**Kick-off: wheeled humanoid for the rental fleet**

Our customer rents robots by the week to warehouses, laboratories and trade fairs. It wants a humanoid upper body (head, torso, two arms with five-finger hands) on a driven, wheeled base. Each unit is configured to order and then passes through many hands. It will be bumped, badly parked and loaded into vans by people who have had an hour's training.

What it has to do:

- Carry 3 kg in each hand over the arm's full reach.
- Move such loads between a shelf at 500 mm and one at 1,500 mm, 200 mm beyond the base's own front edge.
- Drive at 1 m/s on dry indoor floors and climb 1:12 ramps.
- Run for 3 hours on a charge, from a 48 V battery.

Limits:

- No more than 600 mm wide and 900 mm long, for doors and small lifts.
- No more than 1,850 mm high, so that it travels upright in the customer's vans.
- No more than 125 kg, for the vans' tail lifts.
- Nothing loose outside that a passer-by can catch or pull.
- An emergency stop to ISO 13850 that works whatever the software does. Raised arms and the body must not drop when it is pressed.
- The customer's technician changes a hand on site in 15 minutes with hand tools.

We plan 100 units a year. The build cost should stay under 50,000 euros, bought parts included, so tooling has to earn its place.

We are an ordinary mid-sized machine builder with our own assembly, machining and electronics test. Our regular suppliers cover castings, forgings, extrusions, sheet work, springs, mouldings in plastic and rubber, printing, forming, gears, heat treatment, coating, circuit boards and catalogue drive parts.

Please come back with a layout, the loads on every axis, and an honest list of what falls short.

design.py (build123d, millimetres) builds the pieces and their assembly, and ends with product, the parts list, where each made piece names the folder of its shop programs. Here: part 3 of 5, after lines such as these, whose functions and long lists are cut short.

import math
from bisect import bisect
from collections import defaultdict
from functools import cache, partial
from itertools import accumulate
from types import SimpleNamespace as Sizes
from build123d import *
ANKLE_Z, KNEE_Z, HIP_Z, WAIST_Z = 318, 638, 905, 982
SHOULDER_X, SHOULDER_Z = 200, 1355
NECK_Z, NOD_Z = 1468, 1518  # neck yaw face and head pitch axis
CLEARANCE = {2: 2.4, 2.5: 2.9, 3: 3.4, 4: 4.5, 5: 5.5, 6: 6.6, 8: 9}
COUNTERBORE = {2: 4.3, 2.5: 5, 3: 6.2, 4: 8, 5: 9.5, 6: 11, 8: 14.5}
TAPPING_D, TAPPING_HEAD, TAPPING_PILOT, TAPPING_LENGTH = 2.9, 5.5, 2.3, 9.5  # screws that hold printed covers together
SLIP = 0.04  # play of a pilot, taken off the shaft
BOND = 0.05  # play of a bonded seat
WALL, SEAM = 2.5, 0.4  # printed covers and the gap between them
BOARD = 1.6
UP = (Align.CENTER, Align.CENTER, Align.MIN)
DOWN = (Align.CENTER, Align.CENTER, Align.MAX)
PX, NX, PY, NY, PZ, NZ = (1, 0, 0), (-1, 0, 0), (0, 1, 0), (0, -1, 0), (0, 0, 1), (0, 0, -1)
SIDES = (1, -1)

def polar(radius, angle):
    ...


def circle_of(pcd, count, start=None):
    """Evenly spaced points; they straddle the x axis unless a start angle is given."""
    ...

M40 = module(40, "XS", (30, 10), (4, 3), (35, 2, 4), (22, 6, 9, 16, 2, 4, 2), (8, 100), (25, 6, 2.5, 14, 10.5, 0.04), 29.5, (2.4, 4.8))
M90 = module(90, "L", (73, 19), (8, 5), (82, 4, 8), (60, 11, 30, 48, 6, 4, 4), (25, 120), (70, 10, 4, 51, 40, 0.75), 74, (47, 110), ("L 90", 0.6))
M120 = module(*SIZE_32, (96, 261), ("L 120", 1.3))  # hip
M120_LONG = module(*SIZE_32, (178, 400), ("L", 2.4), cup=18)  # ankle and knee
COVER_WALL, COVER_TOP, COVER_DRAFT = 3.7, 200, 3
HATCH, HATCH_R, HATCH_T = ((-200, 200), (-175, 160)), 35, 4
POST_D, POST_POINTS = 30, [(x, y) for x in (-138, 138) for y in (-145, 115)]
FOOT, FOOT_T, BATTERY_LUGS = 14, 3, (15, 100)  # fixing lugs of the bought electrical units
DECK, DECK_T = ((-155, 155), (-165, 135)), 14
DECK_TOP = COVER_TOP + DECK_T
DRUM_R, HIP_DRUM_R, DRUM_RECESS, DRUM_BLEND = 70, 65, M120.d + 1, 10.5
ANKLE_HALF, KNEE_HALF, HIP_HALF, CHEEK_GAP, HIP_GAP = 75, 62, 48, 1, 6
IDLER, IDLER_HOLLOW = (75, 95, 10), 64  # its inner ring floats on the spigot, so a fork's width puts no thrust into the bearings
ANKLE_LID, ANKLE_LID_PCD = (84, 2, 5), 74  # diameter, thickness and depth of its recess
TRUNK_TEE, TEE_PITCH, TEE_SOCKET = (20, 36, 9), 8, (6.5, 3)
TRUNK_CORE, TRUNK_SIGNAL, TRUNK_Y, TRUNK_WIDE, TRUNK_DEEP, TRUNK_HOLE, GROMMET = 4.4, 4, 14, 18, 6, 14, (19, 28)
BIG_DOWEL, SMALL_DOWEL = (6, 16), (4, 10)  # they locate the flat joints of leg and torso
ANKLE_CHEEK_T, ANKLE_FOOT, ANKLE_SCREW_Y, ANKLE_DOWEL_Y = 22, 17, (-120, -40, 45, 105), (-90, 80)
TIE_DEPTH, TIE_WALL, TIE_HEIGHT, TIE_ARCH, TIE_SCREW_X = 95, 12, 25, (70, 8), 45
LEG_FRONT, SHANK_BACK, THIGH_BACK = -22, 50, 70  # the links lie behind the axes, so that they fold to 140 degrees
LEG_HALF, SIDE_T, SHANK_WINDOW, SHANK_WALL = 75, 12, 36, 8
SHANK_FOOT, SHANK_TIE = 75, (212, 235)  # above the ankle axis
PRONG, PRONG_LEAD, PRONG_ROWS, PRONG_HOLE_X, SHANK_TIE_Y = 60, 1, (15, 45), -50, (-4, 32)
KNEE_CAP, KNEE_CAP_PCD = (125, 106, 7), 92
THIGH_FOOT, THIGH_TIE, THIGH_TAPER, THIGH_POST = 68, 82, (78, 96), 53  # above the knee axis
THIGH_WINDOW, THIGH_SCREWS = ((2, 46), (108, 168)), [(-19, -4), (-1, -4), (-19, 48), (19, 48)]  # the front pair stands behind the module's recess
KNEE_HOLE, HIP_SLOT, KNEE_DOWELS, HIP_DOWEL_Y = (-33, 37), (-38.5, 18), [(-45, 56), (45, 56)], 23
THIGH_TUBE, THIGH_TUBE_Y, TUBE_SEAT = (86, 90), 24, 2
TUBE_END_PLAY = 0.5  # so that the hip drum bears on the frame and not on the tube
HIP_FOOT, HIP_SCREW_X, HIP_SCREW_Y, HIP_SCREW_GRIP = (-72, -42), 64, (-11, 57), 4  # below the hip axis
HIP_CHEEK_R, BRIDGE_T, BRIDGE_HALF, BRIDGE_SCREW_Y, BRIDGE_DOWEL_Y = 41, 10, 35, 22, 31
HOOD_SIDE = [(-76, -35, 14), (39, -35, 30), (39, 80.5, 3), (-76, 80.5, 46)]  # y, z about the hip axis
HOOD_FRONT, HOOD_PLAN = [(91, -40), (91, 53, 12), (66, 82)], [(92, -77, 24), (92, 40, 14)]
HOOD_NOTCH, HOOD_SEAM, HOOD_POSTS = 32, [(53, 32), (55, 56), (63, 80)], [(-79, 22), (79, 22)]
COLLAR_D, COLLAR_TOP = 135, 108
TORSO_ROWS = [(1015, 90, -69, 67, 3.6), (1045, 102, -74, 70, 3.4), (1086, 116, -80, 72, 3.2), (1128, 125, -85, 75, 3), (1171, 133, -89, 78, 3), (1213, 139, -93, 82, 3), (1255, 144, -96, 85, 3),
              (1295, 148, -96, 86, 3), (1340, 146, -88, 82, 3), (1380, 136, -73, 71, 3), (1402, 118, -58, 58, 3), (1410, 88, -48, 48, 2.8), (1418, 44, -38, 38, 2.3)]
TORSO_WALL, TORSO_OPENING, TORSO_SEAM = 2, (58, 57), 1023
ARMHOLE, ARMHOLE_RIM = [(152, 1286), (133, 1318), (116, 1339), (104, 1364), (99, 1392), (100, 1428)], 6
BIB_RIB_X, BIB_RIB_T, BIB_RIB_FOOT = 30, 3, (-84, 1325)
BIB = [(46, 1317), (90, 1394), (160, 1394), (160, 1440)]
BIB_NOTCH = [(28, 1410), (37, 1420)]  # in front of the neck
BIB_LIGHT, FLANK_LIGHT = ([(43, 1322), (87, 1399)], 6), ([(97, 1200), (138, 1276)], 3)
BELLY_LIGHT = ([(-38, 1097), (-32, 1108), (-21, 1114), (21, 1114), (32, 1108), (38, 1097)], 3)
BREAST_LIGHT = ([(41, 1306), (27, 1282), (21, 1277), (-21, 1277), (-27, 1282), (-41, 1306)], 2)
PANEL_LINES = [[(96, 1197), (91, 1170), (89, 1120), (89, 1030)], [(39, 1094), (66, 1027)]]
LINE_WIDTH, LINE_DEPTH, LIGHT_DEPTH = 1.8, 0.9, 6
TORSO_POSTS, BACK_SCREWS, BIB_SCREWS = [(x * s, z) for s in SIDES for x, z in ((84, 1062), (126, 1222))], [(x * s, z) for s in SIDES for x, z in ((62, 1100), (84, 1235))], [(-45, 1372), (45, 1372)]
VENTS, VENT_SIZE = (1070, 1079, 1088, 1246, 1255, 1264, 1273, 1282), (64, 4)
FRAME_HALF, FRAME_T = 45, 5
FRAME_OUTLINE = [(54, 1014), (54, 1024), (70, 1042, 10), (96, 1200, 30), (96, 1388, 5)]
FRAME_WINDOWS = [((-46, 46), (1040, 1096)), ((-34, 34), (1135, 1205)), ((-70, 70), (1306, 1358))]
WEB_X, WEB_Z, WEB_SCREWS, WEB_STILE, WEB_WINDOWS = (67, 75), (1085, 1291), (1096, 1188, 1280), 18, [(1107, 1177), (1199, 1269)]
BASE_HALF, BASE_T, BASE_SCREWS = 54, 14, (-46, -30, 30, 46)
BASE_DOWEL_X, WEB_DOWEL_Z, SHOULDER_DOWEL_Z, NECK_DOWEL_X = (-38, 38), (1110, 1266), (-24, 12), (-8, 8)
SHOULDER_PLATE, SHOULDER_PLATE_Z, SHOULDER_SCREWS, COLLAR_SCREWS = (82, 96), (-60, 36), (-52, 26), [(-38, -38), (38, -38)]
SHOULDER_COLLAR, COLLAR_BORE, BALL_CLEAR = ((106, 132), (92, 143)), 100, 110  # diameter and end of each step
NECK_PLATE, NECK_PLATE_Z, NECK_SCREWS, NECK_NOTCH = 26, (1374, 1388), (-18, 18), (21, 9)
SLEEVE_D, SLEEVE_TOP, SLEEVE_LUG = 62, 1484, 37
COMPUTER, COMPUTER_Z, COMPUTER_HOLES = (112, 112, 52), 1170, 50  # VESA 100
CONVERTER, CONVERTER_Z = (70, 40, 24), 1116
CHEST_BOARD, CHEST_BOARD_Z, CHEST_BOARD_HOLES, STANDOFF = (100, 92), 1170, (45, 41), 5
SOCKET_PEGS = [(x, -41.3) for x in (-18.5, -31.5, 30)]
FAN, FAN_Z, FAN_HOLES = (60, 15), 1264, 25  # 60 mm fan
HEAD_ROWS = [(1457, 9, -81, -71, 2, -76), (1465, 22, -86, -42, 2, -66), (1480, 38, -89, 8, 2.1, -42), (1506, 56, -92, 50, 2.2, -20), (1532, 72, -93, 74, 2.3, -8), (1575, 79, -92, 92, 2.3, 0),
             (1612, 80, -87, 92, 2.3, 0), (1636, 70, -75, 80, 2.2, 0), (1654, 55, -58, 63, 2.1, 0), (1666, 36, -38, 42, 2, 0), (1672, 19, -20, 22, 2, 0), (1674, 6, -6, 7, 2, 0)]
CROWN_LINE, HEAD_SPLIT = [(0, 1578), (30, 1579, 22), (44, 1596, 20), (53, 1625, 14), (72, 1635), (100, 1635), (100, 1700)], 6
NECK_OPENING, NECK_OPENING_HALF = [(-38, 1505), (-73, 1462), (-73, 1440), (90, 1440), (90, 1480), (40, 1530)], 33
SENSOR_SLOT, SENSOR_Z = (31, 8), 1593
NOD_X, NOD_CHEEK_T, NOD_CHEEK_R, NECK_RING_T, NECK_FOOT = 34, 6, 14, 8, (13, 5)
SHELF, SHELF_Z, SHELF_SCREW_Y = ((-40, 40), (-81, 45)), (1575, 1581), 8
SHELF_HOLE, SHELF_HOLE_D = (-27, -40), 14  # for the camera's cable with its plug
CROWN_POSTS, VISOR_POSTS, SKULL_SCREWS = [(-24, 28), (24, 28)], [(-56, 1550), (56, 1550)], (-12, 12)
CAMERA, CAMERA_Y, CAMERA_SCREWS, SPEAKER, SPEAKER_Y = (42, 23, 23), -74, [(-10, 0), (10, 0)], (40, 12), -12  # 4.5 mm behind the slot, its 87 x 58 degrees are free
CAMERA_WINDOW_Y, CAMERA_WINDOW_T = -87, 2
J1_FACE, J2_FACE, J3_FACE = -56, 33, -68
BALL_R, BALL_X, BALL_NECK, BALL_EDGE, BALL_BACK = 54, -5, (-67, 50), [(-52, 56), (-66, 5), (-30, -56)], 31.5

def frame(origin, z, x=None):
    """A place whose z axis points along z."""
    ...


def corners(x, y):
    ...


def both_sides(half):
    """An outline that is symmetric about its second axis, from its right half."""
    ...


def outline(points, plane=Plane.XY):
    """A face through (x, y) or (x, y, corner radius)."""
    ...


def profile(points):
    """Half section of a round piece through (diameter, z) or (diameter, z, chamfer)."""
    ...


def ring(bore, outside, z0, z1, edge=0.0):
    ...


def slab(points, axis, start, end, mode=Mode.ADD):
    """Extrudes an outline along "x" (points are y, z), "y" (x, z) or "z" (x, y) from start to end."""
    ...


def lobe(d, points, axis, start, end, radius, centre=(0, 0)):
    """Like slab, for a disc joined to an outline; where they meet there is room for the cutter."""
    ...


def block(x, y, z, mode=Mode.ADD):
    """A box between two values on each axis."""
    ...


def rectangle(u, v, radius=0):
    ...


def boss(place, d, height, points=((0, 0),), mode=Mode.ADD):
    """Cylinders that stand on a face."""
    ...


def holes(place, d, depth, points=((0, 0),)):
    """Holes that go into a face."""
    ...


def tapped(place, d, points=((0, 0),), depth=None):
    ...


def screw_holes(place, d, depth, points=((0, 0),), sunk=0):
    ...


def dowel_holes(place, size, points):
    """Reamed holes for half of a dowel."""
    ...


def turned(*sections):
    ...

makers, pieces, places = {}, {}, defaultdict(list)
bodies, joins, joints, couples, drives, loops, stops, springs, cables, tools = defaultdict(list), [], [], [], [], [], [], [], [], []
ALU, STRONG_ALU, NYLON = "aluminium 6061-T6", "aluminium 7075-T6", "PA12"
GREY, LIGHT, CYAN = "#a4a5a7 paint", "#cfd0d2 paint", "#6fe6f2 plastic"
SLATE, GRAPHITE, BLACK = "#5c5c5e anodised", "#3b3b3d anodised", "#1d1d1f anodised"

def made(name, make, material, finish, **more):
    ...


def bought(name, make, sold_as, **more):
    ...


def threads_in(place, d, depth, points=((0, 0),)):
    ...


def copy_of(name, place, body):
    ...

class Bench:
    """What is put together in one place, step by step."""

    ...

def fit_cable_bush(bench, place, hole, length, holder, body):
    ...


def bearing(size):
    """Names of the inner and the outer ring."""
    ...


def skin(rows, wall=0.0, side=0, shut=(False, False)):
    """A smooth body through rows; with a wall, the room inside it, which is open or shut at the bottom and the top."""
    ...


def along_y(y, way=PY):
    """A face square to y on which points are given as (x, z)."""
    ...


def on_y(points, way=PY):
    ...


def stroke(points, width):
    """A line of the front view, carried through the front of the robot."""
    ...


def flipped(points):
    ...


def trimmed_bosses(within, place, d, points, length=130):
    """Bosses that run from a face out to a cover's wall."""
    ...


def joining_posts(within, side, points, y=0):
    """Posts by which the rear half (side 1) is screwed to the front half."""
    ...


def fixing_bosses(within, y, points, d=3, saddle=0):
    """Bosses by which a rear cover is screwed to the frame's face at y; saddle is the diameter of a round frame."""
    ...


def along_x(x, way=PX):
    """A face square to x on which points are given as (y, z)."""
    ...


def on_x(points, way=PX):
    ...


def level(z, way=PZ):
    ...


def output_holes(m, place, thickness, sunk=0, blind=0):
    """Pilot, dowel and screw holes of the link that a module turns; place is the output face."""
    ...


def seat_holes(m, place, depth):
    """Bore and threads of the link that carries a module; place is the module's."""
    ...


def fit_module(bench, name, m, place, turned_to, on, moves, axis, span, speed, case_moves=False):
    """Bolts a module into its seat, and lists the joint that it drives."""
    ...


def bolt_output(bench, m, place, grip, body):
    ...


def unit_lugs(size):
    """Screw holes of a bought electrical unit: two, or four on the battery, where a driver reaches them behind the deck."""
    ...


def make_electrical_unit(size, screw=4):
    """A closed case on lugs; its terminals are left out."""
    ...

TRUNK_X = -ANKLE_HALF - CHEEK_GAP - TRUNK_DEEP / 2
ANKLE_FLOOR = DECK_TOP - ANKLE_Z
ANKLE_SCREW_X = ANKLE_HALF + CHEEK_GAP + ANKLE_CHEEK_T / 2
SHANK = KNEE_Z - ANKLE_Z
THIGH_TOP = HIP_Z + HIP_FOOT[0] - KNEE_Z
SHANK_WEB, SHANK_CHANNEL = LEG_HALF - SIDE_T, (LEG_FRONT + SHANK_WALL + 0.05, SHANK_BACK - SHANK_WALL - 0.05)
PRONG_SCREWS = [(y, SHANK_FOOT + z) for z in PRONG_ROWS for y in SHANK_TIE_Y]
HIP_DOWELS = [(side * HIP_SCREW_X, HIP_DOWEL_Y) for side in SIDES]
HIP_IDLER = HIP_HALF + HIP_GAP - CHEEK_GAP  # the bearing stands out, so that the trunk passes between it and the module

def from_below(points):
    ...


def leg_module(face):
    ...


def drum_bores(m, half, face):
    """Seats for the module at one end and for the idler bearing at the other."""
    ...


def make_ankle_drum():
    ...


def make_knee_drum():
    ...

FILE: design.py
def make_hip_drum():
    low, high = HIP_FOOT
    with BuildPart() as drum:
        lobe(2 * HIP_DRUM_R, rectangle((LEG_FRONT, THIGH_BACK), HIP_FOOT), "x", -HIP_HALF, HIP_HALF, DRUM_BLEND)
        block((-LEG_HALF, LEG_HALF), (LEG_FRONT, THIGH_BACK), HIP_FOOT)
        lobe(DRUM_RECESS, rectangle((LEG_FRONT, THIGH_BACK), HIP_FOOT), "x", -HIP_IDLER, -HIP_HALF, DRUM_BLEND)
        holes(along_x(-LEG_HALF, NX), DRUM_RECESS, LEG_HALF - HIP_IDLER)
        drum_bores(M120, HIP_IDLER, HIP_HALF + HIP_GAP)
        screw_holes(level(high), 8, high - low, [(side * HIP_SCREW_X, y) for side in SIDES for y in HIP_SCREW_Y], high - low - HIP_SCREW_GRIP)
        holes(level(low, NZ), THIGH_TUBE[1] + 0.4, TUBE_SEAT, [(0, -THIGH_TUBE_Y)])
        dowel_holes(level(low, NZ), BIG_DOWEL, from_below(HIP_DOWELS))
        (x, y), wide, long = HIP_SLOT, TRUNK_DEEP / 2 + 1.2, TRUNK_WIDE / 2 + 1
        slab(rectangle((x - wide, x + wide), (y - long, y + long), wide - 0.1), "z", low, low / 2, Mode.SUBTRACT)
    return drum.part


def idler_spigot(face, thick, groove_to, y=TRUNK_Y, axis=0):
    """The stub that carries the idler bearing, and the trunk cable's groove into it. It is open through the cheek, so that a hand reaches the plugs."""
    seat, half, tall, d = along_x(face) * Pos(0, axis), TRUNK_WIDE / 2, CHEEK_GAP + IDLER[2], IDLER[0] - SLIP
    with Locations(seat):
        add(turned(profile([(IDLER_HOLLOW, 0), (d, 0), (d, tall, 0.5), (IDLER_HOLLOW, tall)])))
    holes(seat, IDLER_HOLLOW, thick)
    slab([(y - half, axis), (y + half, axis), (y + half, groove_to, 4.2), (y - half, groove_to, 4.2)], "x", face - TRUNK_DEEP, face + tall, Mode.SUBTRACT)


ANKLE_LID_SEAT, ANKLE_LID_SCREWS = along_x(ANKLE_LID[2] - ANKLE_HALF - CHEEK_GAP - ANKLE_CHEEK_T, NX), circle_of(ANKLE_LID_PCD, 4)


def make_ankle_cheek(side):
    face, foot = ANKLE_HALF + CHEEK_GAP, ANKLE_FLOOR + ANKLE_FOOT
    (front, back), x = DECK[1], sorted((side * face, side * (face + ANKLE_CHEEK_T)))
    with BuildPart() as cheek:
        slab([(front, ANKLE_FLOOR), (back, ANKLE_FLOOR), (back, foot), (DRUM_R, foot, 12), (DRUM_R, 0), (-DRUM_R, 0), (-DRUM_R, foot, 12), (front, foot)], "x", *x)
        boss(along_x(x[0]), 2 * DRUM_R, ANKLE_CHEEK_T)
        if side > 0:
            output_holes(M120, leg_module(face), ANKLE_CHEEK_T, ANKLE_CHEEK_T - 8, blind=4)
        else:
            idler_spigot(-face, ANKLE_CHEEK_T, ANKLE_FLOOR - TRUNK_DEEP)
            holes(ANKLE_LID_SEAT * Pos(0, 0, ANKLE_LID[2]), ANKLE_LID[0] + 2 * SEAM, ANKLE_LID[2])
            tapped(ANKLE_LID_SEAT, 3, ANKLE_LID_SCREWS)
        for y in ANKLE_SCREW_Y:
            tapped(level(ANKLE_FLOOR, NZ), 8, [(side * ANKLE_SCREW_X, -y)], None if abs(y) < DRUM_R else ANKLE_FOOT)
        dowel_holes(level(ANKLE_FLOOR, NZ), BIG_DOWEL, [(side * ANKLE_SCREW_X, -y) for y in ANKLE_DOWEL_Y])
    return cheek.part


def make_ankle_lid():
    d, thick, _ = ANKLE_LID
    with BuildPart() as lid:
        Cylinder(d / 2, thick, align=UP)
        screw_holes(level(thick), 3, thick, ANKLE_LID_SCREWS)
    return lid.part


TEE_ROW = [(k - 1.5) * TEE_PITCH for k in range(4)]
# On each leg module's rear cover; x points to the sockets for the length of trunk that moves with the module's case
TEES = {joint: frame((face + m.z_end, 0, 0), NX, way) for joint, m, face, way in (
    ("ankle", M120_LONG, ANKLE_HALF + CHEEK_GAP, PZ), ("knee", M120_LONG, KNEE_HALF + CHEEK_GAP, (0, *polar(1, -45))), ("hip", M120, HIP_HALF + HIP_GAP, NZ))}


def make_trunk_tee():
    """Four sockets in its back and four in one edge; the tail for the servo board, keys and latches are left out."""
    (wide, long, tall), (d, deep) = TRUNK_TEE, TEE_SOCKET
    with BuildPart() as tee:
        slab(rectangle((-wide / 2, wide / 2), (-long / 2, long / 2), 2), "z", 0, tall)
        holes(level(tall), d, deep, [(0, y) for y in TEE_ROW])
        holes(along_x(wide / 2), d, deep, [(y, tall / 2) for y in TEE_ROW])
    return tee.part


def make_ankle_tie():
    """Between the ankle's cheeks, at the deck's front edge. Origin: the middle of its front edge."""
    half, (arch, rise) = ANKLE_HALF + CHEEK_GAP - 0.1, TIE_ARCH
    with BuildPart() as tie:
        block((-half, half), (0, TIE_DEPTH), (0, ANKLE_FOOT))
        block((-half, half), (TIE_DEPTH - TIE_WALL, TIE_DEPTH), (0, TIE_HEIGHT))
        slab([(-arch, 0), (arch, 0), (arch, rise, rise - 1), (-arch, rise, rise - 1)], "y", 0, 20, Mode.SUBTRACT)
        tapped(level(0, NZ), 6, [(side * TIE_SCREW_X, -TIE_DEPTH / 2) for side in SIDES], 13)
    return tie.part


CHEEK_SCREWS = [(side * ANKLE_SCREW_X, y) for side in SIDES for y in ANKLE_SCREW_Y]
CHEEK_DOWELS = [(side * ANKLE_SCREW_X, y) for side in SIDES for y in ANKLE_DOWEL_Y]
TIE_SCREWS = [(side * TIE_SCREW_X, DECK[1][0] + TIE_DEPTH / 2) for side in SIDES]


def make_deck_plate():
    with BuildPart() as deck:
        slab(rectangle(*DECK, 3), "z", COVER_TOP, DECK_TOP)
        screw_holes(level(DECK_TOP), 8, DECK_T, POST_POINTS, 8)
        screw_holes(level(COVER_TOP, NZ), 8, DECK_T, [(x, -y) for x, y in CHEEK_SCREWS], 8.5)
        screw_holes(level(COVER_TOP, NZ), 6, DECK_T, [(x, -y) for x, y in TIE_SCREWS], 7)
        dowel_holes(level(DECK_TOP), BIG_DOWEL, CHEEK_DOWELS)
        holes(level(DECK_TOP), GROMMET[0] + 3, DECK_T, [(TRUNK_X, TRUNK_Y)])
    return deck.part


TIE_LEVEL = sum(SHANK_TIE) / 2
KNEE_CAP_SCREWS = circle_of(KNEE_CAP_PCD, 2, 0)


def make_shank_side(side):
    """A channel that stands on the ankle drum and ends in the knee's cheek."""
    web, knee = LEG_HALF - SIDE_T, Pos(0, 0, SHANK)
    span = lambda a, b: sorted((side * a, side * b))
    with BuildPart() as plate:
        lobe(2 * DRUM_R, rectangle((LEG_FRONT, SHANK_BACK), (SHANK_FOOT, SHANK)), "x", *span(web, LEG_HALF), DRUM_BLEND, (0, SHANK))
        block(span(SHANK_WINDOW, web), (LEG_FRONT, SHANK_BACK), (SHANK_FOOT, SHANK_TIE[1]))
        block(span(SHANK_WINDOW, web), (LEG_FRONT + SHANK_WALL, SHANK_BACK - SHANK_WALL), (SHANK_FOOT, SHANK_TIE[1]), Mode.SUBTRACT)
        outside = along_x(side * LEG_HALF, (side, 0, 0))
        screw_holes(outside, 8, SIDE_T, on_x(PRONG_SCREWS, (side, 0, 0)), 8)
        screw_holes(outside, 6, SIDE_T, on_x([(y, TIE_LEVEL) for y in SHANK_TIE_Y], (side, 0, 0)), 6)
        tapped(knee * outside, 4, KNEE_CAP_SCREWS, SIDE_T - 2)
        if side > 0:
            output_holes(M120, knee * leg_module(web), SIDE_T, 6)
        else:
            idler_spigot(-web, SIDE_T, SHANK_TIE[0] - 70, axis=SHANK)
    return plate.part


def make_shank_tie():
    web = LEG_HALF - SIDE_T
    with BuildPart() as tie:
        block((-SHANK_WINDOW + 0.1, SHANK_WINDOW - 0.1), (LEG_FRONT, SHANK_BACK), SHANK_TIE)
        block((-web, web), SHANK_CHANNEL, SHANK_TIE)
        for way in (PX, NX):
            tapped(along_x(way[0] * web, way), 6, on_x([(y, TIE_LEVEL) for y in SHANK_TIE_Y], way))
    return tie.part


def make_knee_cap():
    wide, narrow, tall = KNEE_CAP
    with BuildPart() as cap:
        revolve(profile([(0, tall - 2), (KNEE_CAP_PCD - 14, tall - 2), (KNEE_CAP_PCD - 14, 0), (wide, 0), (wide, 3), (narrow, tall), (0, tall)]), Axis.Z)
        screw_holes(level(tall), 4, tall, KNEE_CAP_SCREWS, 4)
    return cap.part


def make_thigh_frame():
    with BuildPart() as thigh:
        slab(both_sides([(KNEE_HALF, THIGH_FOOT), (KNEE_HALF, THIGH_TAPER[0], 12), (LEG_HALF, THIGH_TAPER[1]), (LEG_HALF, THIGH_TOP), (THIGH_POST, THIGH_TOP), (THIGH_POST, THIGH_TIE, 6.5)]), "y", LEG_FRONT, THIGH_BACK)
        slab(rectangle(*THIGH_WINDOW, 10), "x", -LEG_HALF, LEG_HALF, Mode.SUBTRACT)
        screw_holes(level(THIGH_TIE), 8, THIGH_TIE - THIGH_FOOT, THIGH_SCREWS)
        holes(level(THIGH_TIE), TRUNK_HOLE, THIGH_TIE - THIGH_FOOT, [KNEE_HOLE])
        tapped(level(THIGH_TOP), 8, [(side * HIP_SCREW_X, y) for side in SIDES for y in HIP_SCREW_Y])
        dowel_holes(level(THIGH_FOOT, NZ), BIG_DOWEL, from_below(KNEE_DOWELS))
        dowel_holes(level(THIGH_TOP), BIG_DOWEL, HIP_DOWELS)
    return thigh.part


def make_thigh_tube():
    """Hides the trunk cable between knee and hip."""
    with BuildPart() as tube:
        revolve(ring(*THIGH_TUBE, THIGH_TIE, THIGH_TOP + TUBE_SEAT - TUBE_END_PLAY), Axis.Z)
    return tube.part


BRIDGE_TOP = WAIST_Z - HIP_Z
HIP_FACE = HIP_HALF + HIP_GAP
BRIDGE_SCREWS = corners(HIP_FACE + SIDE_T / 2, BRIDGE_SCREW_Y)
BRIDGE_DOWELS = {side: (side * (HIP_FACE + SIDE_T / 2), side * BRIDGE_DOWEL_Y) for side in SIDES}
WAIST = frame((0, 0, BRIDGE_TOP), NZ, PY), frame((0, 0, BRIDGE_TOP), NZ, NX)
HIP_CASE = frame((HIP_FACE, 0, 0), PX, NZ)  # its sockets face the thigh
HOOD_SCREWS = [(x, BRIDGE_TOP - BRIDGE_T / 2) for x in (-38, 38)]


def hip_cheek_blank(x0, x1, gap=0, mode=Mode.ADD):
    boss(along_x(x0), 2 * (HIP_CHEEK_R + gap), x1 - x0, mode=mode)
    slab(both_sides([(HIP_CHEEK_R + gap, 0), (BRIDGE_HALF + gap, BRIDGE_TOP - BRIDGE_T)]), "x", x0, x1, mode)


def make_hip_cheek(side):
    with BuildPart() as cheek:
        hip_cheek_blank(*sorted((side * HIP_FACE, side * (HIP_FACE + SIDE_T))))
        if side > 0:
            output_holes(M120, leg_module(HIP_FACE), SIDE_T, M120.out_screw)
        else:
            idler_spigot(-HIP_FACE, SIDE_T, BRIDGE_TOP, 0)
        tapped(level(BRIDGE_TOP - BRIDGE_T), 6, [p for p in BRIDGE_SCREWS if p[0] * side > 0])
        dowel_holes(level(BRIDGE_TOP - BRIDGE_T), SMALL_DOWEL, [BRIDGE_DOWELS[side]])
    return cheek.part


def make_waist_bridge():
    half, under = HIP_FACE + SIDE_T, BRIDGE_TOP - BRIDGE_T
    with BuildPart() as bridge:
        block((-half, half), (-BRIDGE_HALF, BRIDGE_HALF), (under, BRIDGE_TOP))
        output_holes(M90, WAIST[1], BRIDGE_T, M90.out_screw)
        screw_holes(level(BRIDGE_TOP), 6, BRIDGE_T, BRIDGE_SCREWS, 6)
        dowel_holes(level(under, NZ), SMALL_DOWEL, from_below(BRIDGE_DOWELS.values()))
        block((-half, 0), (-TRUNK_WIDE / 2, TRUNK_WIDE / 2), (under, under + TRUNK_DEEP - 1), Mode.SUBTRACT)
        tapped(along_y(BRIDGE_HALF), 3, on_y(HOOD_SCREWS))
    return bridge.part


@cache
def hood_body(wall):
    with BuildPart(mode=Mode.PRIVATE) as hood:
        sides = [outline(points, plane) for points, plane in ((HOOD_SIDE, Plane.YZ), (both_sides(HOOD_FRONT), Plane.XZ), (both_sides(HOOD_PLAN), Plane.XY))]
        for face, mode in zip(sides, (Mode.ADD, Mode.INTERSECT, Mode.INTERSECT)):
            extrude(offset(face, -wall, mode=Mode.PRIVATE) if wall else face, 2 * HIP_DRUM_R, both=True, mode=mode)
    return hood.part


def make_waist_hood(side):
    """Covers the hip's cheeks and bridge, and carries the collar under the torso."""
    top, far = HOOD_SIDE[2][1], 2 * COLLAR_TOP
    with BuildPart() as hood:
        add(hood_body(0))
        add(hood_body(WALL), mode=Mode.SUBTRACT)
        revolve(profile([(M90.d + 3, top - WALL), (COLLAR_D, top - WALL), (COLLAR_D, COLLAR_TOP), (COLLAR_D - 2 * WALL, COLLAR_TOP), (COLLAR_D - 2 * WALL, top), (M90.d + 3, top)]), Axis.Z)
        holes(level(top), M90.d + 3, 3 * WALL)
        block((-HIP_FACE, HIP_FACE), (-far, far), (-far, HOOD_NOTCH), Mode.SUBTRACT)
        boss(along_x(-HIP_FACE), 2 * HIP_DRUM_R + 3, 2 * HIP_FACE, mode=Mode.SUBTRACT)
        hip_cheek_blank(-HIP_FACE - SIDE_T - SEAM, HIP_FACE + SIDE_T + SEAM, SEAM, Mode.SUBTRACT)
        block((-HIP_FACE - SIDE_T - SEAM, HIP_FACE + SIDE_T + SEAM), (-BRIDGE_HALF - SEAM, BRIDGE_HALF + SEAM), (0, BRIDGE_TOP + SEAM), Mode.SUBTRACT)
        block((-far, far), (0, -side * far), (-far, far), Mode.SUBTRACT)
        joining_posts(hood_body(WALL / 2), side, HOOD_POSTS)
        if side > 0:
            block((-HIP_FACE - SIDE_T - SEAM, HIP_FACE + SIDE_T + SEAM), (0, far), (-far, HOOD_NOTCH + 20), Mode.SUBTRACT)  # the cheeks reach into the rear wall
            block((-HIP_FACE, HIP_FACE), (0, far), (-far, BRIDGE_TOP - BRIDGE_T - 3), Mode.SUBTRACT)  # room for the drum's foot when the leg is folded
            fixing_bosses(hood_body(0.5), BRIDGE_HALF, HOOD_SCREWS)
        else:
            for line in (HOOD_SEAM, flipped(HOOD_SEAM)):
                add((stroke(line, LINE_WIDTH) & Pos(0, -far / 2 - COLLAR_D / 4, 0) * Box(2 * far, far, 2 * top - 2 * WALL, mode=Mode.PRIVATE)) - hood_body(LINE_DEPTH), mode=Mode.SUBTRACT)
    return hood.part


def fit_idler(bench, joint, centre, half, drum, case, carried_by):
    """The idler bearing, and in its middle the trunk's tee on the module that was fitted last."""
    tee = bought("Trunk tee", make_trunk_tee, "plug-in T distributor 60 V 40 A with signal and Ethernet ways, keyed, latching", material="PA6, brass", finish="black plastic", grams=22)
    bench.put(tee, centre * TEES[joint], case, NX, 60, (f"Tail cover L-{len(places['Tail cover L'])}", "glue"))
    inner, outer = bearing(IDLER)
    rings = bench.unit([(inner, carried_by), (outer, case)], centre * along_x(-half), NX, 45)
    joins.append([rings[1], drum, "glue"])


def build_leg(bench):
    """The controller moves ankle, knee and hip together, and drives only with the weight
    within 60 mm of the drive wheels: there the wheels skid before a castor lifts."""
    ankle, knee, hip = (Pos(0, 0, z) for z in (ANKLE_Z, KNEE_Z, HIP_Z))
    foot, face = Bench("ankle"), ankle * leg_module(ANKLE_HALF + CHEEK_GAP)
    drum = foot.put(made("Ankle drum", make_ankle_drum, ALU, SLATE), ankle, "shank")
    fit_module(foot, "ankle", M120_LONG, face, face, "chassis", "shank", NX, [0, 80], 60, case_moves=True)
    fit_idler(foot, "ankle", ankle, ANKLE_HALF, drum, "shank", "chassis")
    foot.put(made("Ankle idler cheek", partial(make_ankle_cheek, -1), ALU, SLATE), ankle, "chassis", NX, 20)
    foot.put(made("Ankle drive cheek", partial(make_ankle_cheek, 1), ALU, SLATE), ankle, "chassis", PX, 20)
    bolt_output(foot, M120, face, 8, "chassis")
    foot.put(made("Ankle tie", make_ankle_tie, ALU, SLATE), Pos(0, DECK[1][0], DECK_TOP), "chassis", NY, 110)
    deck = Bench("deck")
    plate = deck.put(made("Deck plate", make_deck_plate, ALU, "#77777a anodised"), Pos(), "chassis")
    deck.dowels(level(DECK_TOP), BIG_DOWEL, CHEEK_DOWELS, "chassis", plate)
    foot.take(deck, NZ, 20)
    foot.screws(level(COVER_TOP + 8.5, NZ), 8, DECK_T - 8.5, "chassis", [(x, -y) for x, y in CHEEK_SCREWS])
    foot.screws(level(COVER_TOP + 7, NZ), 6, DECK_T - 7, "chassis", [(x, -y) for x, y in TIE_SCREWS], 9)
    bench.take(foot, PZ, 40)
    bench.screws(level(DECK_TOP - 8), 8, DECK_T - 8 + HATCH_T, "chassis", POST_POINTS)
    bench.put(made("Ankle lid", make_ankle_lid, "aluminium 5052-H32", SLATE), ankle * ANKLE_LID_SEAT, "chassis", NX, 15)
    bench.screws(ankle * ANKLE_LID_SEAT * level(ANKLE_LID[1]), 3, ANKLE_LID[1], "chassis", ANKLE_LID_SCREWS)

    joint, face = Bench("knee"), knee * leg_module(KNEE_HALF + CHEEK_GAP)
    drum = joint.put(made("Knee drum", make_knee_drum, ALU, SLATE), knee, "thigh")
    fit_module(joint, "knee", M120_LONG, face, face, "shank", "thigh", PX, [0, 140], 60, case_moves=True)
    fit_idler(joint, "knee", knee, KNEE_HALF, drum, "thigh", "shank")
    joint.put(made("Shank drive side", partial(make_shank_side, 1), ALU, SLATE), ankle, "shank", PX, 20)
    bolt_output(joint, M120, face, SIDE_T - 6, "shank")
    joint.put(made("Shank tie", make_shank_tie, ALU, SLATE), ankle, "shank", NX, 40)
    bench.take(joint, PX, 40)
    bench.put(made("Shank idler side", partial(make_shank_side, -1), ALU, SLATE), ankle, "shank", NX, 40)
    for side in SIDES:
        way = (side, 0, 0)
        bench.screws(ankle * along_x(side * (LEG_HALF - 8), way), 8, SIDE_T - 8, "shank", on_x(PRONG_SCREWS, way))
        bench.screws(ankle * along_x(side * (LEG_HALF - 6), way), 6, SIDE_T - 6, "shank", on_x([(y, TIE_LEVEL) for y in SHANK_TIE_Y], way))
        cap = knee * along_x(side * LEG_HALF, way)
        bench.put(made("Knee cap", make_knee_cap, ALU, SLATE), cap, "shank", way, 12)
        bench.screws(cap * Pos(0, 0, KNEE_CAP[2] - 4), 4, KNEE_CAP[2] - 4, "shank", KNEE_CAP_SCREWS)
    bench.dowels(knee * level(THIGH_FOOT), BIG_DOWEL, KNEE_DOWELS, "thigh", drum)
    thigh = bench.put(made("Thigh frame", make_thigh_frame, ALU, SLATE), knee, "thigh", PZ, 20)
    bench.dowels(knee * level(THIGH_TOP), BIG_DOWEL, HIP_DOWELS, "thigh", thigh)
    bench.screws(knee * level(THIGH_TIE), 8, THIGH_TIE - THIGH_FOOT, "thigh", THIGH_SCREWS, 11)
    bench.put(made("Thigh tube", make_thigh_tube, "aluminium 6063-T6", BLACK), knee * Pos(0, THIGH_TUBE_Y), "thigh", PZ, 130)

    joint, face = Bench("hip"), hip * leg_module(HIP_FACE)
    drum = joint.put(made("Hip drum", make_hip_drum, ALU, BLACK), hip, "thigh")
    fit_module(joint, "hip", M120, hip * HIP_CASE, face, "thigh", "pelvis", NX, [-15, 90], 60)
    fit_idler(joint, "hip", hip, HIP_IDLER, drum, "thigh", "pelvis")
    bench.take(joint, PZ, 20)
    bench.screws(hip * level(HIP_FOOT[0] + HIP_SCREW_GRIP), 8, HIP_SCREW_GRIP, "thigh", [(side * HIP_SCREW_X, y) for side in SIDES for y in HIP_SCREW_Y])
    cheeks = {-1: bench.put(made("Hip idler cheek", partial(make_hip_cheek, -1), STRONG_ALU, BLACK), hip, "pelvis", NX, 40),
              1: bench.put(made("Hip drive cheek", partial(make_hip_cheek, 1), STRONG_ALU, BLACK), hip, "pelvis", PX, 30)}
    bolt_output(bench, M120, face, SIDE_T - M120.out_screw, "pelvis")
    for side, cheek in cheeks.items():
        bench.dowels(hip * level(BRIDGE_TOP - BRIDGE_T), SMALL_DOWEL, [BRIDGE_DOWELS[side]], "pelvis", cheek)

    waist = Bench("waist")
    waist.put(made("Torso base", make_torso_base, ALU, "aluminium"), Pos(), "torso")
    fit_module(waist, "waist", M90, hip * WAIST[0], hip * WAIST[1], "pelvis", "torso", PZ, [-90, 90], 90, case_moves=True)
    waist.put(made("Waist bridge", make_waist_bridge, STRONG_ALU, BLACK), hip, "pelvis", NZ, 15)
    bolt_output(waist, M90, hip * WAIST[1], BRIDGE_T - M90.out_screw, "pelvis")
    bench.take(waist, PZ, 20)
    bench.screws(hip * level(BRIDGE_TOP - 6), 6, BRIDGE_T - 6, "pelvis", BRIDGE_SCREWS)
    close_cover(bench, [made(f"Waist hood {n}", partial(make_waist_hood, k), NYLON, "#242426 paint") for n, k in (("front", -1), ("rear", 1))], hip, "pelvis", HOOD_POSTS, 0, HOOD_SCREWS, BRIDGE_HALF)


# ================================================================ torso
BASE_Z = WAIST_Z - M90.z_seat
FRAME_OUT = FRAME_HALF + FRAME_T
FRAME_SCREWS = [*((x, BASE_Z + BASE_T / 2) for x in BASE_SCREWS), *((side * sum(SHOULDER_PLATE) / 2, SHOULDER_Z + z) for side in SIDES for z in SHOULDER_SCREWS), *((x, sum(NECK_PLATE_Z) / 2) for x in NECK_SCREWS)]
WEB_POINTS = [(side * sum(WEB_X) / 2, z) for side in SIDES for z in WEB_SCREWS]
BASE_DOWELS, NECK_DOWELS = [(x, BASE_Z + BASE_T / 2) for x in BASE_DOWEL_X], [(x, sum(NECK_PLATE_Z) / 2) for x in NECK_DOWEL_X]
FRAME_DOWELS = [*BASE_DOWELS, *NECK_DOWELS, *((side * sum(WEB_X) / 2, z) for side in SIDES for z in WEB_DOWEL_Z),
                *((side * sum(SHOULDER_PLATE) / 2, SHOULDER_Z + z) for side in SIDES for z in SHOULDER_DOWEL_Z)]
COMPUTER_SCREWS = [(x, COMPUTER_Z + z) for x, z in corners(COMPUTER_HOLES, COMPUTER_HOLES)]
BOARD_SCREWS = [(x, CHEST_BOARD_Z + z) for x, z in corners(*CHEST_BOARD_HOLES)]
FAN_SCREWS = [(x, FAN_Z + z) for x, z in corners(FAN_HOLES, FAN_HOLES)]
CONVERTER_SCREWS = [(x, CONVERTER_Z) for x, _ in unit_lugs(CONVERTER)]
NECK = frame((0, 0, NECK_Z), PZ, PY), frame((0, 0, NECK_Z), PZ, NX)
NOD = frame((NOD_X, 0, NOD_Z), PX, NZ), frame((NOD_X, 0, NOD_Z), PX, PZ)
TORSO_SHUT = (True, False)


def edge_threads(x_z, dowels, d=5):
    """Threads and dowel holes in a block's two faces that the frame plates lie on; either may face the front plate, which carries the dowels."""
    for way in (PY, NY):
        tapped(along_y(way[1] * FRAME_HALF, way), d, on_y(x_z, way))
        dowel_holes(along_y(way[1] * FRAME_HALF, way), SMALL_DOWEL, on_y(dowels, way))


def make_torso_base():
    with BuildPart() as base:
        slab(rectangle((-BASE_HALF, BASE_HALF), (-FRAME_HALF, FRAME_HALF), 2), "z", BASE_Z, BASE_Z + BASE_T)
        seat_holes(M90, Pos(0, 0, HIP_Z) * WAIST[0], BASE_T)
        edge_threads([(x, BASE_Z + BASE_T / 2) for x in BASE_SCREWS], BASE_DOWELS)
    return base.part


def make_frame_plate():
    """Front and rear plate of the torso's frame; its outer face is z = FRAME_T, and its y is the robot's height."""
    with BuildPart() as plate:
        slab(both_sides(FRAME_OUTLINE), "z", 0, FRAME_T)
        for window in FRAME_WINDOWS:
            slab(rectangle(*window, 10), "z", 0, FRAME_T, Mode.SUBTRACT)
        face = level(FRAME_T)
        holes(face, FAN[0] - 4, FRAME_T, [(0, FAN_Z)])
        screw_holes(face, 5, FRAME_T, FRAME_SCREWS)
        dowel_holes(face, SMALL_DOWEL, FRAME_DOWELS)
        screw_holes(face, 4, FRAME_T, COMPUTER_SCREWS + WEB_POINTS)
        tapped(face, 3, BACK_SCREWS + BIB_SCREWS + BOARD_SCREWS + FAN_SCREWS + CONVERTER_SCREWS, FRAME_T)
    return plate.part


def make_frame_web():
    """Joins the two plates at each side, so that the frame doesn't rack when the torso leans over."""
    with BuildPart() as web:
        block(WEB_X, (-FRAME_HALF, FRAME_HALF), WEB_Z)
        for window in WEB_WINDOWS:
            slab(rectangle((WEB_STILE - FRAME_HALF, FRAME_HALF - WEB_STILE), window, 10), "x", *WEB_X, Mode.SUBTRACT)
        edge_threads([p for p in WEB_POINTS if p[0] > 0], [(sum(WEB_X) / 2, z) for z in WEB_DOWEL_Z], 4)
    return web.part

def make_shoulder_ring():
    """Carries the shoulder pitch module; measured from the torso's middle at shoulder height."""
    inner, outer = SHOULDER_PLATE
    seat = SHOULDER_X + J1_FACE + M90.z_seat
    with BuildPart() as ring_:
        lobe(M90.d - 0.4, rectangle((-FRAME_HALF, FRAME_HALF), SHOULDER_PLATE_Z), "x", inner, outer, 8.5)
        boss(along_x(inner), M90.d - 0.4, seat - inner)
        seat_holes(M90, Pos(SHOULDER_X, 0, 0) * J1[0], seat - inner)
        edge_threads(*([((inner + outer) / 2, z) for z in heights] for heights in (SHOULDER_SCREWS, SHOULDER_DOWEL_Z)))
        tapped(along_x(outer), 3, COLLAR_SCREWS)
    return ring_.part


def make_neck_post():
    low, high = NECK_PLATE_Z
    with BuildPart() as post:
        block((-NECK_PLATE, NECK_PLATE), (-FRAME_HALF, FRAME_HALF), NECK_PLATE_Z)
        boss(level(high), M40.d, NECK_Z + M40.z_seat - high)
        seat_holes(M40, NECK[0], 20)
        holes(level(low, NZ), M40.housing + 0.5, NECK_Z + M40.z_seat - 20 - low)
        slab(rectangle((-2 * NECK_PLATE, -NECK_NOTCH[0]), (-NECK_NOTCH[1], NECK_NOTCH[1]), 8.2), "z", low, high, Mode.SUBTRACT)  # the head's cables are laid in here with their plugs on
        edge_threads([(x, (low + high) / 2) for x in NECK_SCREWS], NECK_DOWELS)
        tapped(level(high), 3, [(0, -SLEEVE_LUG), (0, SLEEVE_LUG)])
    return post.part


def make_neck_sleeve():
    foot = NECK_PLATE_Z[1]
    with BuildPart() as sleeve:
        revolve(ring(SLEEVE_D - 2 * WALL, SLEEVE_D, foot, SLEEVE_TOP), Axis.Z)
        slab(rectangle((-7, 7), (-SLEEVE_LUG - 5, SLEEVE_LUG + 5), 5), "z", foot, foot + WALL)
        holes(level(foot + WALL), SLEEVE_D - 2 * WALL, WALL)
        screw_holes(level(foot + WALL), 3, WALL, [(0, -SLEEVE_LUG), (0, SLEEVE_LUG)])
    return sleeve.part


def make_computer():
    wide, tall, deep = COMPUTER
    with BuildPart() as computer:
        slab(rectangle((-wide / 2, wide / 2), (-tall / 2, tall / 2), 5), "z", 0, deep)
        with Locations(level(deep)), GridLocations(8, 0, 12, 1):
            Box(4, tall, 12, align=DOWN, mode=Mode.SUBTRACT)
        holes(level(0, NZ), 4, 10, corners(COMPUTER_HOLES, COMPUTER_HOLES))
    return computer.part


def make_fan():
    wide, deep = FAN
    with BuildPart() as fan:
        slab(rectangle((-wide / 2, wide / 2), (-wide / 2, wide / 2), 4), "z", 0, deep)
        holes(level(deep), wide - 3, deep)
        boss(level(0), 0.45 * wide, deep - 1)
        with Locations(level(1)), PolarLocations(0, 2):
            Box(wide - 2, 3, 2, rotation=(0, 0, 45))
        with Locations(level(deep / 2 + 0.5)), PolarLocations(0.34 * wide, 7):
            Box(0.25 * wide, 12, 1, rotation=(40, 0, 0))
        screw_holes(level(deep), 3, deep, corners(FAN_HOLES, FAN_HOLES))
    return fan.part


def make_chest_board():
    wide, tall = CHEST_BOARD
    with BuildPart() as board:
        slab(rectangle((-wide / 2, wide / 2), (-tall / 2, tall / 2), 3), "z", 0, BOARD)
        holes(level(BOARD), 3.2, BOARD, corners(*CHEST_BOARD_HOLES))
        holes(level(BOARD), 3, BOARD, SOCKET_PEGS)  # Micro-Fit 3.0 sockets
    return board.part


def make_standoff():
    return turned(ring(3.2, 6, 0, STANDOFF))


def armhole(side, shift=0):
    """All that lies outboard of the armhole's curve."""
    curve, far = [(side * (x + shift), z) for x, z in ARMHOLE], side * SHOULDER_X
    with BuildPart(mode=Mode.PRIVATE) as beyond:
        with BuildSketch(Plane.XZ):
            with BuildLine():
                Spline(*curve)
                Polyline(curve[-1], (far, curve[-1][1]), (far, curve[0][1]), curve[0])
            make_face()
        extrude(amount=120, both=True)
    return beyond.part


def ball_room(side):
    start = SHOULDER_X + BALL_NECK[0] - 1
    boss(along_x(side * start, (side, 0, 0)) * Pos(0, side * SHOULDER_Z), BALL_CLEAR, BALL_R, mode=Mode.SUBTRACT)


def torso_wall(side):
    """Half of the torso's skin, or with side 0 all of it, less the armholes."""
    add(skin(TORSO_ROWS, 0, side))
    add(skin(TORSO_ROWS, TORSO_WALL, side, TORSO_SHUT), mode=Mode.SUBTRACT)
    for x in SIDES:
        add(armhole(x), mode=Mode.SUBTRACT)
        ball_room(x)


def make_torso_shell(side):
    within, (wide, deep) = skin(TORSO_ROWS, TORSO_WALL / 2, side, TORSO_SHUT), TORSO_OPENING
    with BuildPart() as shell:
        torso_wall(side)
        slab(both_sides(BIB), "y", -120, 120, Mode.SUBTRACT)
        block((-wide, wide), (-deep, deep), (TORSO_ROWS[0][0], TORSO_ROWS[0][0] + 2 * WALL), Mode.SUBTRACT)
        joining_posts(within, side, TORSO_POSTS)
        lines = [Pos(0, side * 60, TORSO_SEAM) * Box(2 * SHOULDER_X, 140, LINE_WIDTH, mode=Mode.PRIVATE)]
        if side > 0:
            fixing_bosses(within, FRAME_OUT, BACK_SCREWS)
            for z in VENTS:
                slab(rectangle((-VENT_SIZE[0] / 2, VENT_SIZE[0] / 2), (z, z + VENT_SIZE[1]), VENT_SIZE[1] / 2 - 0.1), "y", FRAME_OUT, 120, Mode.SUBTRACT)
        else:
            for points, width in (FLANK_LIGHT, (flipped(FLANK_LIGHT[0]), FLANK_LIGHT[1]), BELLY_LIGHT, BREAST_LIGHT):
                add(stroke(points, width), mode=Mode.SUBTRACT)
            lines += [stroke(line, LINE_WIDTH) for line in PANEL_LINES + [flipped(line) for line in PANEL_LINES]]
        for line in lines:
            add(line - skin(TORSO_ROWS, LINE_DEPTH, side, TORSO_SHUT), mode=Mode.SUBTRACT)
    return shell.part


def make_bib():
    """The torso's top, round the neck. It is screwed on behind; in front two ribs lie on the frame plate's face and edge."""
    (y, z), edge, window, top = BIB_RIB_FOOT, FRAME_OUTLINE[-1][1], FRAME_WINDOWS[-1][1][1], TORSO_ROWS[-1][0]
    with BuildPart() as bib:
        torso_wall(0)
        slab([(x - 0.2 * (x > 0) + 0.2 * (x < 0), z + SEAM) for x, z in both_sides(BIB)], "y", -120, 120, Mode.INTERSECT)
        with BuildPart():
            add(skin(TORSO_ROWS))
            split(bisect_by=Plane.XY.offset(top - TORSO_WALL))
        with BuildPart():
            slab(both_sides([(x + TORSO_WALL / 2, z - TORSO_WALL) for x, z in BIB_NOTCH]), "y", -120, 0)
            add(skin(TORSO_ROWS, TORSO_WALL / 2, 0, TORSO_SHUT), mode=Mode.INTERSECT)
        slab(both_sides(BIB_NOTCH), "y", -120, -SLEEVE_D / 4, Mode.SUBTRACT)
        holes(level(SLEEVE_TOP), SLEEVE_D + 1.5, SLEEVE_TOP - NECK_PLATE_Z[1])
        fixing_bosses(skin(TORSO_ROWS, TORSO_WALL / 2, 0, TORSO_SHUT), FRAME_OUT, BIB_SCREWS)
        with BuildPart():
            for x in (-BIB_RIB_X, BIB_RIB_X):
                slab([(-FRAME_HALF, edge), (-FRAME_HALF, top), (-120, top), (-120, z), (y, z), (-FRAME_OUT, window), (-FRAME_OUT, edge)], "x", x - BIB_RIB_T / 2, x + BIB_RIB_T / 2)
            add(skin(TORSO_ROWS, TORSO_WALL / 2, 0, TORSO_SHUT), mode=Mode.INTERSECT)
        for points in (BIB_LIGHT[0], flipped(BIB_LIGHT[0])):
            add(stroke(points, BIB_LIGHT[1]), mode=Mode.SUBTRACT)
    return bib.part


def make_chest_light(points, width):
    """A length of potted light strip as it lies in its slot."""
    with BuildPart() as light:
        add(stroke(points, width))
        add(skin(TORSO_ROWS, 0, -1), mode=Mode.INTERSECT)
        add(skin(TORSO_ROWS, LIGHT_DEPTH, -1), mode=Mode.SUBTRACT)
    return light.part


def make_shoulder_collar():
    """Closes the armhole round the shoulder pitch module."""
    inner, axis = SHOULDER_PLATE[1], Pos(0, SHOULDER_Z)
    screws = [(y, SHOULDER_Z + z) for y, z in COLLAR_SCREWS]
    with BuildPart() as collar:
        add(armhole(1, SEAM))
        add(armhole(1, ARMHOLE_RIM), mode=Mode.SUBTRACT)
        add(skin(TORSO_ROWS, 1), mode=Mode.INTERSECT)
        with BuildPart():
            boss(along_x(inner) * axis, SHOULDER_COLLAR[0][0], SHOULDER_COLLAR[0][1] - inner)
            add(armhole(1, ARMHOLE_RIM / 2), mode=Mode.INTERSECT)
        with BuildPart():
            boss(along_x(inner), COUNTERBORE[3] + 3, BALL_R, screws)
            add(armhole(1, ARMHOLE_RIM / 2), mode=Mode.SUBTRACT)
        ball_room(1)
        start = SHOULDER_COLLAR[0][1] - WALL
        boss(along_x(start) * axis, SHOULDER_COLLAR[0][0] - 1, WALL)
        boss(along_x(start) * axis, SHOULDER_COLLAR[1][0], SHOULDER_COLLAR[1][1] - start)
        boss(along_x(inner) * axis, COLLAR_BORE, start - inner, mode=Mode.SUBTRACT)
        boss(along_x(inner) * axis, SHOULDER_COLLAR[1][0] - 2 * WALL, BALL_R, mode=Mode.SUBTRACT)
        boss(along_x(inner), CLEARANCE[3], WALL, screws, Mode.SUBTRACT)
        boss(along_x(inner + WALL), COUNTERBORE[3], BALL_R, screws, Mode.SUBTRACT)
    return collar.part


def chest_light(bench, name, points, width, shell):
    sold_as = f"flexible LED strip potted in polyurethane, 24 V 10 W/m, {width} x {LIGHT_DEPTH}, cyan, cut to length"
    grams = round(1.2e-3 * width * LIGHT_DEPTH * sum(map(math.dist, points, points[1:])), 1)
    bench.put(bought(name, partial(make_chest_light, points, width), sold_as, material="TPU", finish=CYAN, grams=grams), Pos(), "torso", NY, 30, (shell, "glue"))


def build_torso(bench):
    body, plate = "torso", made("Frame plate", make_frame_plate, "aluminium 5052-H32", "aluminium")
    front, rear = frame((0, -FRAME_HALF, 0), NY, PX), frame((0, FRAME_HALF, 0), PY, NX)
    jig = Bench("front frame plate")
    jig.dowels(front * level(0, NZ), SMALL_DOWEL, from_below(FRAME_DOWELS), body, jig.put(plate, front, body))
    bench.take(jig, NY, 30)
    rings = made("Shoulder ring", make_shoulder_ring, ALU, "aluminium")
    bench.step([copy_of(rings, mirrored(Pos(0, 0, SHOULDER_Z), side), body) for side in SIDES] + [copy_of(made("Neck post", make_neck_post, ALU, "aluminium"), Pos(), body)], PY, 30)
    bench.screws(front * level(FRAME_T), 5, FRAME_T, body, FRAME_SCREWS)
    bench.step([copy_of(made("Frame web", make_frame_web, ALU, "aluminium"), Rot(0, 0, 90 - 90 * side), body) for side in SIDES], PY, 30)
    bench.screws(front * level(FRAME_T), 4, FRAME_T, body, WEB_POINTS)
    computer = bought("Computer", make_computer, "embedded computer 24 V 60 W with four terminated CAN FD ports, Ethernet and USB, VESA 100", material="aluminium", finish="#2c2c2e paint", grams=950, threads=threads_in(level(0, NZ), 4, 10, corners(COMPUTER_HOLES, COMPUTER_HOLES)))
    bench.put(computer, along_y(-FRAME_HALF) * Pos(0, -COMPUTER_Z), body, PY, 60)
    bench.screws(front * level(FRAME_T), 4, FRAME_T, body, COMPUTER_SCREWS)

    back, inside = Bench("rear frame plate"), along_y(FRAME_HALF, NY)
    back.put(plate, rear, body)
    back.put(bought("Chest converter", partial(make_electrical_unit, CONVERTER, 3), "DC/DC converter 48 V to 24 V, 120 W", material="electrical unit", finish="aluminium", grams=210), inside * Pos(0, CONVERTER_Z), body, NY, 20)
    back.screws(inside * Pos(0, 0, FOOT_T), 3, FOOT_T, body, CONVERTER_SCREWS, FRAME_T)
    back.put(bought("Fan", make_fan, "axial fan 60 x 60 x 15, 24 V 2 W, 28 m3/h", material="PBT", finish="black plastic", grams=36), inside * Pos(0, FAN_Z), body, NY, 20)
    back.screws(inside * Pos(0, 0, FAN[1]), 3, FAN[1], body, FAN_SCREWS, FRAME_T)
    standoff = bought("Standoff", make_standoff, "spacer sleeve 3.2 x 6 x 5", material="aluminium", finish="aluminium", grams=0.3)
    back.step([copy_of(standoff, rear * Pos(*p, FRAME_T), body) for p in BOARD_SCREWS], PY, 10)
    back.put(made("Chest board", make_chest_board, "FR4", "green"), rear * Pos(0, CHEST_BOARD_Z, FRAME_T + STANDOFF), body, PY, 20)
    back.screws(rear * level(FRAME_T + STANDOFF + BOARD), 3, STANDOFF + BOARD, body, BOARD_SCREWS, FRAME_T)
    bench.take(back, PY, 50)
    bench.screws(rear * level(FRAME_T), 5, FRAME_T, body, FRAME_SCREWS)
    bench.screws(rear * level(FRAME_T), 4, FRAME_T, body, WEB_POINTS)

    fit_module(bench, "neck yaw", M40, *NECK, body, "neck", PZ, [-90, 90], 90)
    bench.put(made("Neck sleeve", make_neck_sleeve, NYLON, "#1d1d1f plastic"), Pos(), body, PZ, 100)
    bench.screws(level(NECK_PLATE_Z[1] + WALL), 3, WALL, body, [(0, -SLEEVE_LUG), (0, SLEEVE_LUG)])
    top = Bench("bib")
    bib = top.put(made("Bib", make_bib, NYLON, LIGHT), Pos(), body)
    for tag, turn in (("left", list), ("right", flipped)):
        chest_light(top, f"Bib light {tag}", turn(BIB_LIGHT[0]), BIB_LIGHT[1], bib)
    bench.take(top, PZ, 180)
    bench.screws(along_y(FRAME_OUT + WALL), 3, WALL, body, on_y(BIB_SCREWS))


def close_torso(bench):
    """Last of all, when the looms of head and arms are plugged into the chest board."""
    body, chest = "torso", Bench("chest shell")
    shell = chest.put(made("Chest shell", partial(make_torso_shell, -1), NYLON, GREY), Pos(), body)
    for tag, turn in (("left", list), ("right", flipped)):
        chest_light(chest, f"Flank light {tag}", turn(FLANK_LIGHT[0]), FLANK_LIGHT[1], shell)
    chest_light(chest, "Belly light", *BELLY_LIGHT, shell)
    chest_light(chest, "Breast light", *BREAST_LIGHT, shell)
    close_cover(bench, [None, made("Back shell", partial(make_torso_shell, 1), NYLON, GREY)], Pos(), body, TORSO_POSTS, 0, BACK_SCREWS, FRAME_OUT, front_first=chest)


# ================================================================ neck and head
def make_neck_yoke():
    (half, thick), seat = NECK_FOOT, NOD_X + M40.z_seat
    with BuildPart() as yoke:
        slab([(-half, -half, 8), (seat, -half), (seat, half), (-half, half, 8)], "z", NECK_Z, NECK_Z + thick)
        lobe(M40.d, rectangle((-half, half), (NECK_Z, NOD_Z)), "x", seat - NECK_RING_T, seat, 6.5, (0, NOD_Z))
        seat_holes(M40, NOD[0], NECK_RING_T)
        output_holes(M40, NECK[1], thick)
    return yoke.part


SHELF_SCREWS = [(NOD_X + NOD_CHEEK_T / 2, y) for y in (-SHELF_SCREW_Y, SHELF_SCREW_Y)]
SHELF_MIDDLE = sum(SHELF_Z) / 2
HEAD_SHUT = (True, True)


def make_head_cheek():
    with BuildPart() as cheek:
        boss(along_x(NOD_X) * Pos(0, NOD_Z), 2 * NOD_CHEEK_R, NOD_CHEEK_T)
        block((NOD_X, NOD_X + NOD_CHEEK_T), (-NOD_CHEEK_R, NOD_CHEEK_R), (NOD_Z, SHELF_Z[0]))
        output_holes(M40, NOD[1], NOD_CHEEK_T)
        tapped(level(SHELF_Z[0]), 3, SHELF_SCREWS)
    return cheek.part


def make_head_shelf():
    with BuildPart() as shelf:
        slab([(SHELF[0][0], SHELF[1][0], 22), (SHELF[0][1], SHELF[1][0], 22), (SHELF[0][1], SHELF[1][1], 8), (SHELF[0][0], SHELF[1][1], 8)], "z", *SHELF_Z)
        thick = SHELF_Z[1] - SHELF_Z[0]
        screw_holes(level(SHELF_Z[1]), 3, thick, SHELF_SCREWS + [(x, y + CAMERA_Y) for x, y in CAMERA_SCREWS])
        screw_holes(level(SHELF_Z[0], NZ), 3, thick, [(x, -y) for x, y in CROWN_POSTS], thick - WALL)
        holes(level(SHELF_Z[1]), SPEAKER[0] - 6, thick, [(0, SPEAKER_Y)])
        holes(level(SHELF_Z[1]), SPEAKER[0] + 0.2, 2, [(0, SPEAKER_Y)])
        holes(level(SHELF_Z[1]), SHELF_HOLE_D, thick, [SHELF_HOLE])
        tapped(along_y(SHELF[1][1]), 3, on_y([(x, SHELF_MIDDLE) for x in SKULL_SCREWS]))
    return shelf.part


def make_camera():
    wide, deep, tall = CAMERA
    with BuildPart() as camera:
        slab(rectangle((-wide / 2, wide / 2), (0, tall), 4), "y", -deep / 2, deep / 2)
        holes(along_y(-deep / 2, NY), 7, 1.5, [(x, SENSOR_Z - SHELF_Z[1]) for x in (-9, 9)])
        holes(level(0, NZ), 3, 8, CAMERA_SCREWS)
    return camera.part


def make_voice_module():
    d, tall = SPEAKER
    return turned(profile([(0, 4), (d - 8, 1), (d - 8, 0), (d, 0), (d, 4), (d / 2, tall - 4), (d / 2, tall, 1), (0, tall)]))


def head_wall():
    add(skin(HEAD_ROWS))
    add(skin(HEAD_ROWS, WALL, 0, HEAD_SHUT), mode=Mode.SUBTRACT)


def crown_room(gap, mode):
    """The part of the head that belongs to the crown: a tongue down the forehead, and a straight rim behind."""
    line, far = [(x, z + gap, *r) for x, z, *r in CROWN_LINE], CROWN_LINE[-1][0]
    with BuildPart(mode=Mode.PRIVATE) as room:
        slab(both_sides([(line[1][0], line[0][1], line[1][2]), *line[2:]]), "y", -far - 10, HEAD_SPLIT)
        block((-far, far), (HEAD_SPLIT, far + 10), (line[-2][1], line[-1][1]))
    add(room.part, mode=mode)


def sensor_slot():
    wide, tall = SENSOR_SLOT
    return stroke([((tall - wide) / 2, SENSOR_Z), ((wide - tall) / 2, SENSOR_Z)], tall)


def make_crown():
    with BuildPart() as crown:
        head_wall()
        crown_room(SEAM, Mode.INTERSECT)
        add(sensor_slot(), mode=Mode.SUBTRACT)
        (wide, deep, tall), low = CAMERA, SHELF_Z[0]
        slab([(-wide / 2 - SEAM, low), (wide / 2 + SEAM, low), *((x * (wide / 2 + SEAM), SHELF_Z[1] + tall + SEAM, 4) for x in SIDES)], "y", CAMERA_Y - deep / 2 - 0.2, CAMERA_Y, Mode.SUBTRACT)  # room for the camera
        add(trimmed_bosses(skin(HEAD_ROWS, WALL / 2, 0, HEAD_SHUT), level(SHELF_Z[1]), 9, CROWN_POSTS))
        boss(level(SHELF_Z[1]), TAPPING_PILOT, TAPPING_LENGTH, CROWN_POSTS, Mode.SUBTRACT)
    return crown.part


def make_camera_window():
    """Flat, so that it leaves the two images true."""
    with BuildPart() as window:
        with BuildSketch():
            SlotOverall(*(size - 2 * BOND for size in SENSOR_SLOT))
        extrude(amount=CAMERA_WINDOW_T)
    return window.part


def make_head_shell(side):
    """The visor (-1) or the back of the head (1)."""
    within, far = skin(HEAD_ROWS, WALL / 2, 0, HEAD_SHUT), 2 * CROWN_LINE[-1][0]
    with BuildPart() as shell:
        head_wall()
        block((-far, far), (HEAD_SPLIT, -side * far), (NECK_PLATE_Z[0], CROWN_LINE[-1][1]), Mode.SUBTRACT)
        crown_room(0, Mode.SUBTRACT)
        slab(NECK_OPENING, "x", -NECK_OPENING_HALF, NECK_OPENING_HALF, Mode.SUBTRACT)
        joining_posts(within, side, VISOR_POSTS, HEAD_SPLIT)
        if side > 0:
            fixing_bosses(within, SHELF[1][1], [(x, SHELF_MIDDLE) for x in SKULL_SCREWS])
    return shell.part


def build_head(bench):
    bench.put(made("Neck yoke", make_neck_yoke, STRONG_ALU, BLACK), Pos(), "neck", PZ, 25)
    bolt_output(bench, M40, NECK[1], NECK_FOOT[1], "neck")
    fit_module(bench, "neck pitch", M40, *NOD, "neck", "head", PX, [-30, 30], 90)
    head, crown, thick = Bench("head frame"), Bench("crown"), SHELF_Z[1] - SHELF_Z[0]
    shelf = head.put(made("Head shelf", make_head_shelf, ALU, BLACK), Pos(), "head")
    fit_cable_bush(head, Pos(*SHELF_HOLE, SHELF_Z[1]), SHELF_HOLE_D, thick, shelf, "head")
    head.put(made("Head cheek", make_head_cheek, STRONG_ALU, BLACK), Pos(), "head", NZ, 15)
    head.screws(level(SHELF_Z[1]), 3, thick, "head", SHELF_SCREWS)
    head.put(bought("Camera", make_camera, "stereo depth camera 5 V 2 W, USB, 42 x 23 x 23", material="aluminium", finish="#2c2c2e paint", grams=42, threads=threads_in(level(0, NZ), 3, 8, CAMERA_SCREWS)), Pos(0, CAMERA_Y, SHELF_Z[1]), "head", PZ, 20)
    head.screws(Pos(0, CAMERA_Y) * level(SHELF_Z[0], NZ), 3, thick, "head", CAMERA_SCREWS)
    head.put(bought("Voice module", make_voice_module, "USB voice module 5 V with 2 W loudspeaker and microphones, 40 x 12", material="steel, PC", finish="black plastic", grams=18), Pos(0, SPEAKER_Y, SHELF_Z[1] - 2), "head", PZ, 20, (shelf, "glue"))
    cap = crown.put(made("Crown", make_crown, NYLON, "#e2e2e4 paint"), Pos(), "head")
    crown.put(made("Camera window", make_camera_window, "acrylic", "clear"), along_y(CAMERA_WINDOW_Y, NY) * Pos(0, SENSOR_Z), "head", NY, 15, (cap, "glue"))
    head.take(crown, PZ, 110)
    head.tapping_screws([Pos(*p) * level(SHELF_Z[1] - WALL, NZ) for p in CROWN_POSTS], "head")
    bench.take(head, PX, 60)
    bolt_output(bench, M40, NOD[1], NOD_CHEEK_T, "head")
    shells = [made(name, partial(make_head_shell, k), material, "#39393b paint") for name, k, material in (("Visor", -1, NYLON), ("Head shell", 1, NYLON))]
    close_cover(bench, shells, Pos(), "head", VISOR_POSTS, HEAD_SPLIT, [(x, SHELF_MIDDLE) for x in SKULL_SCREWS], SHELF[1][1])
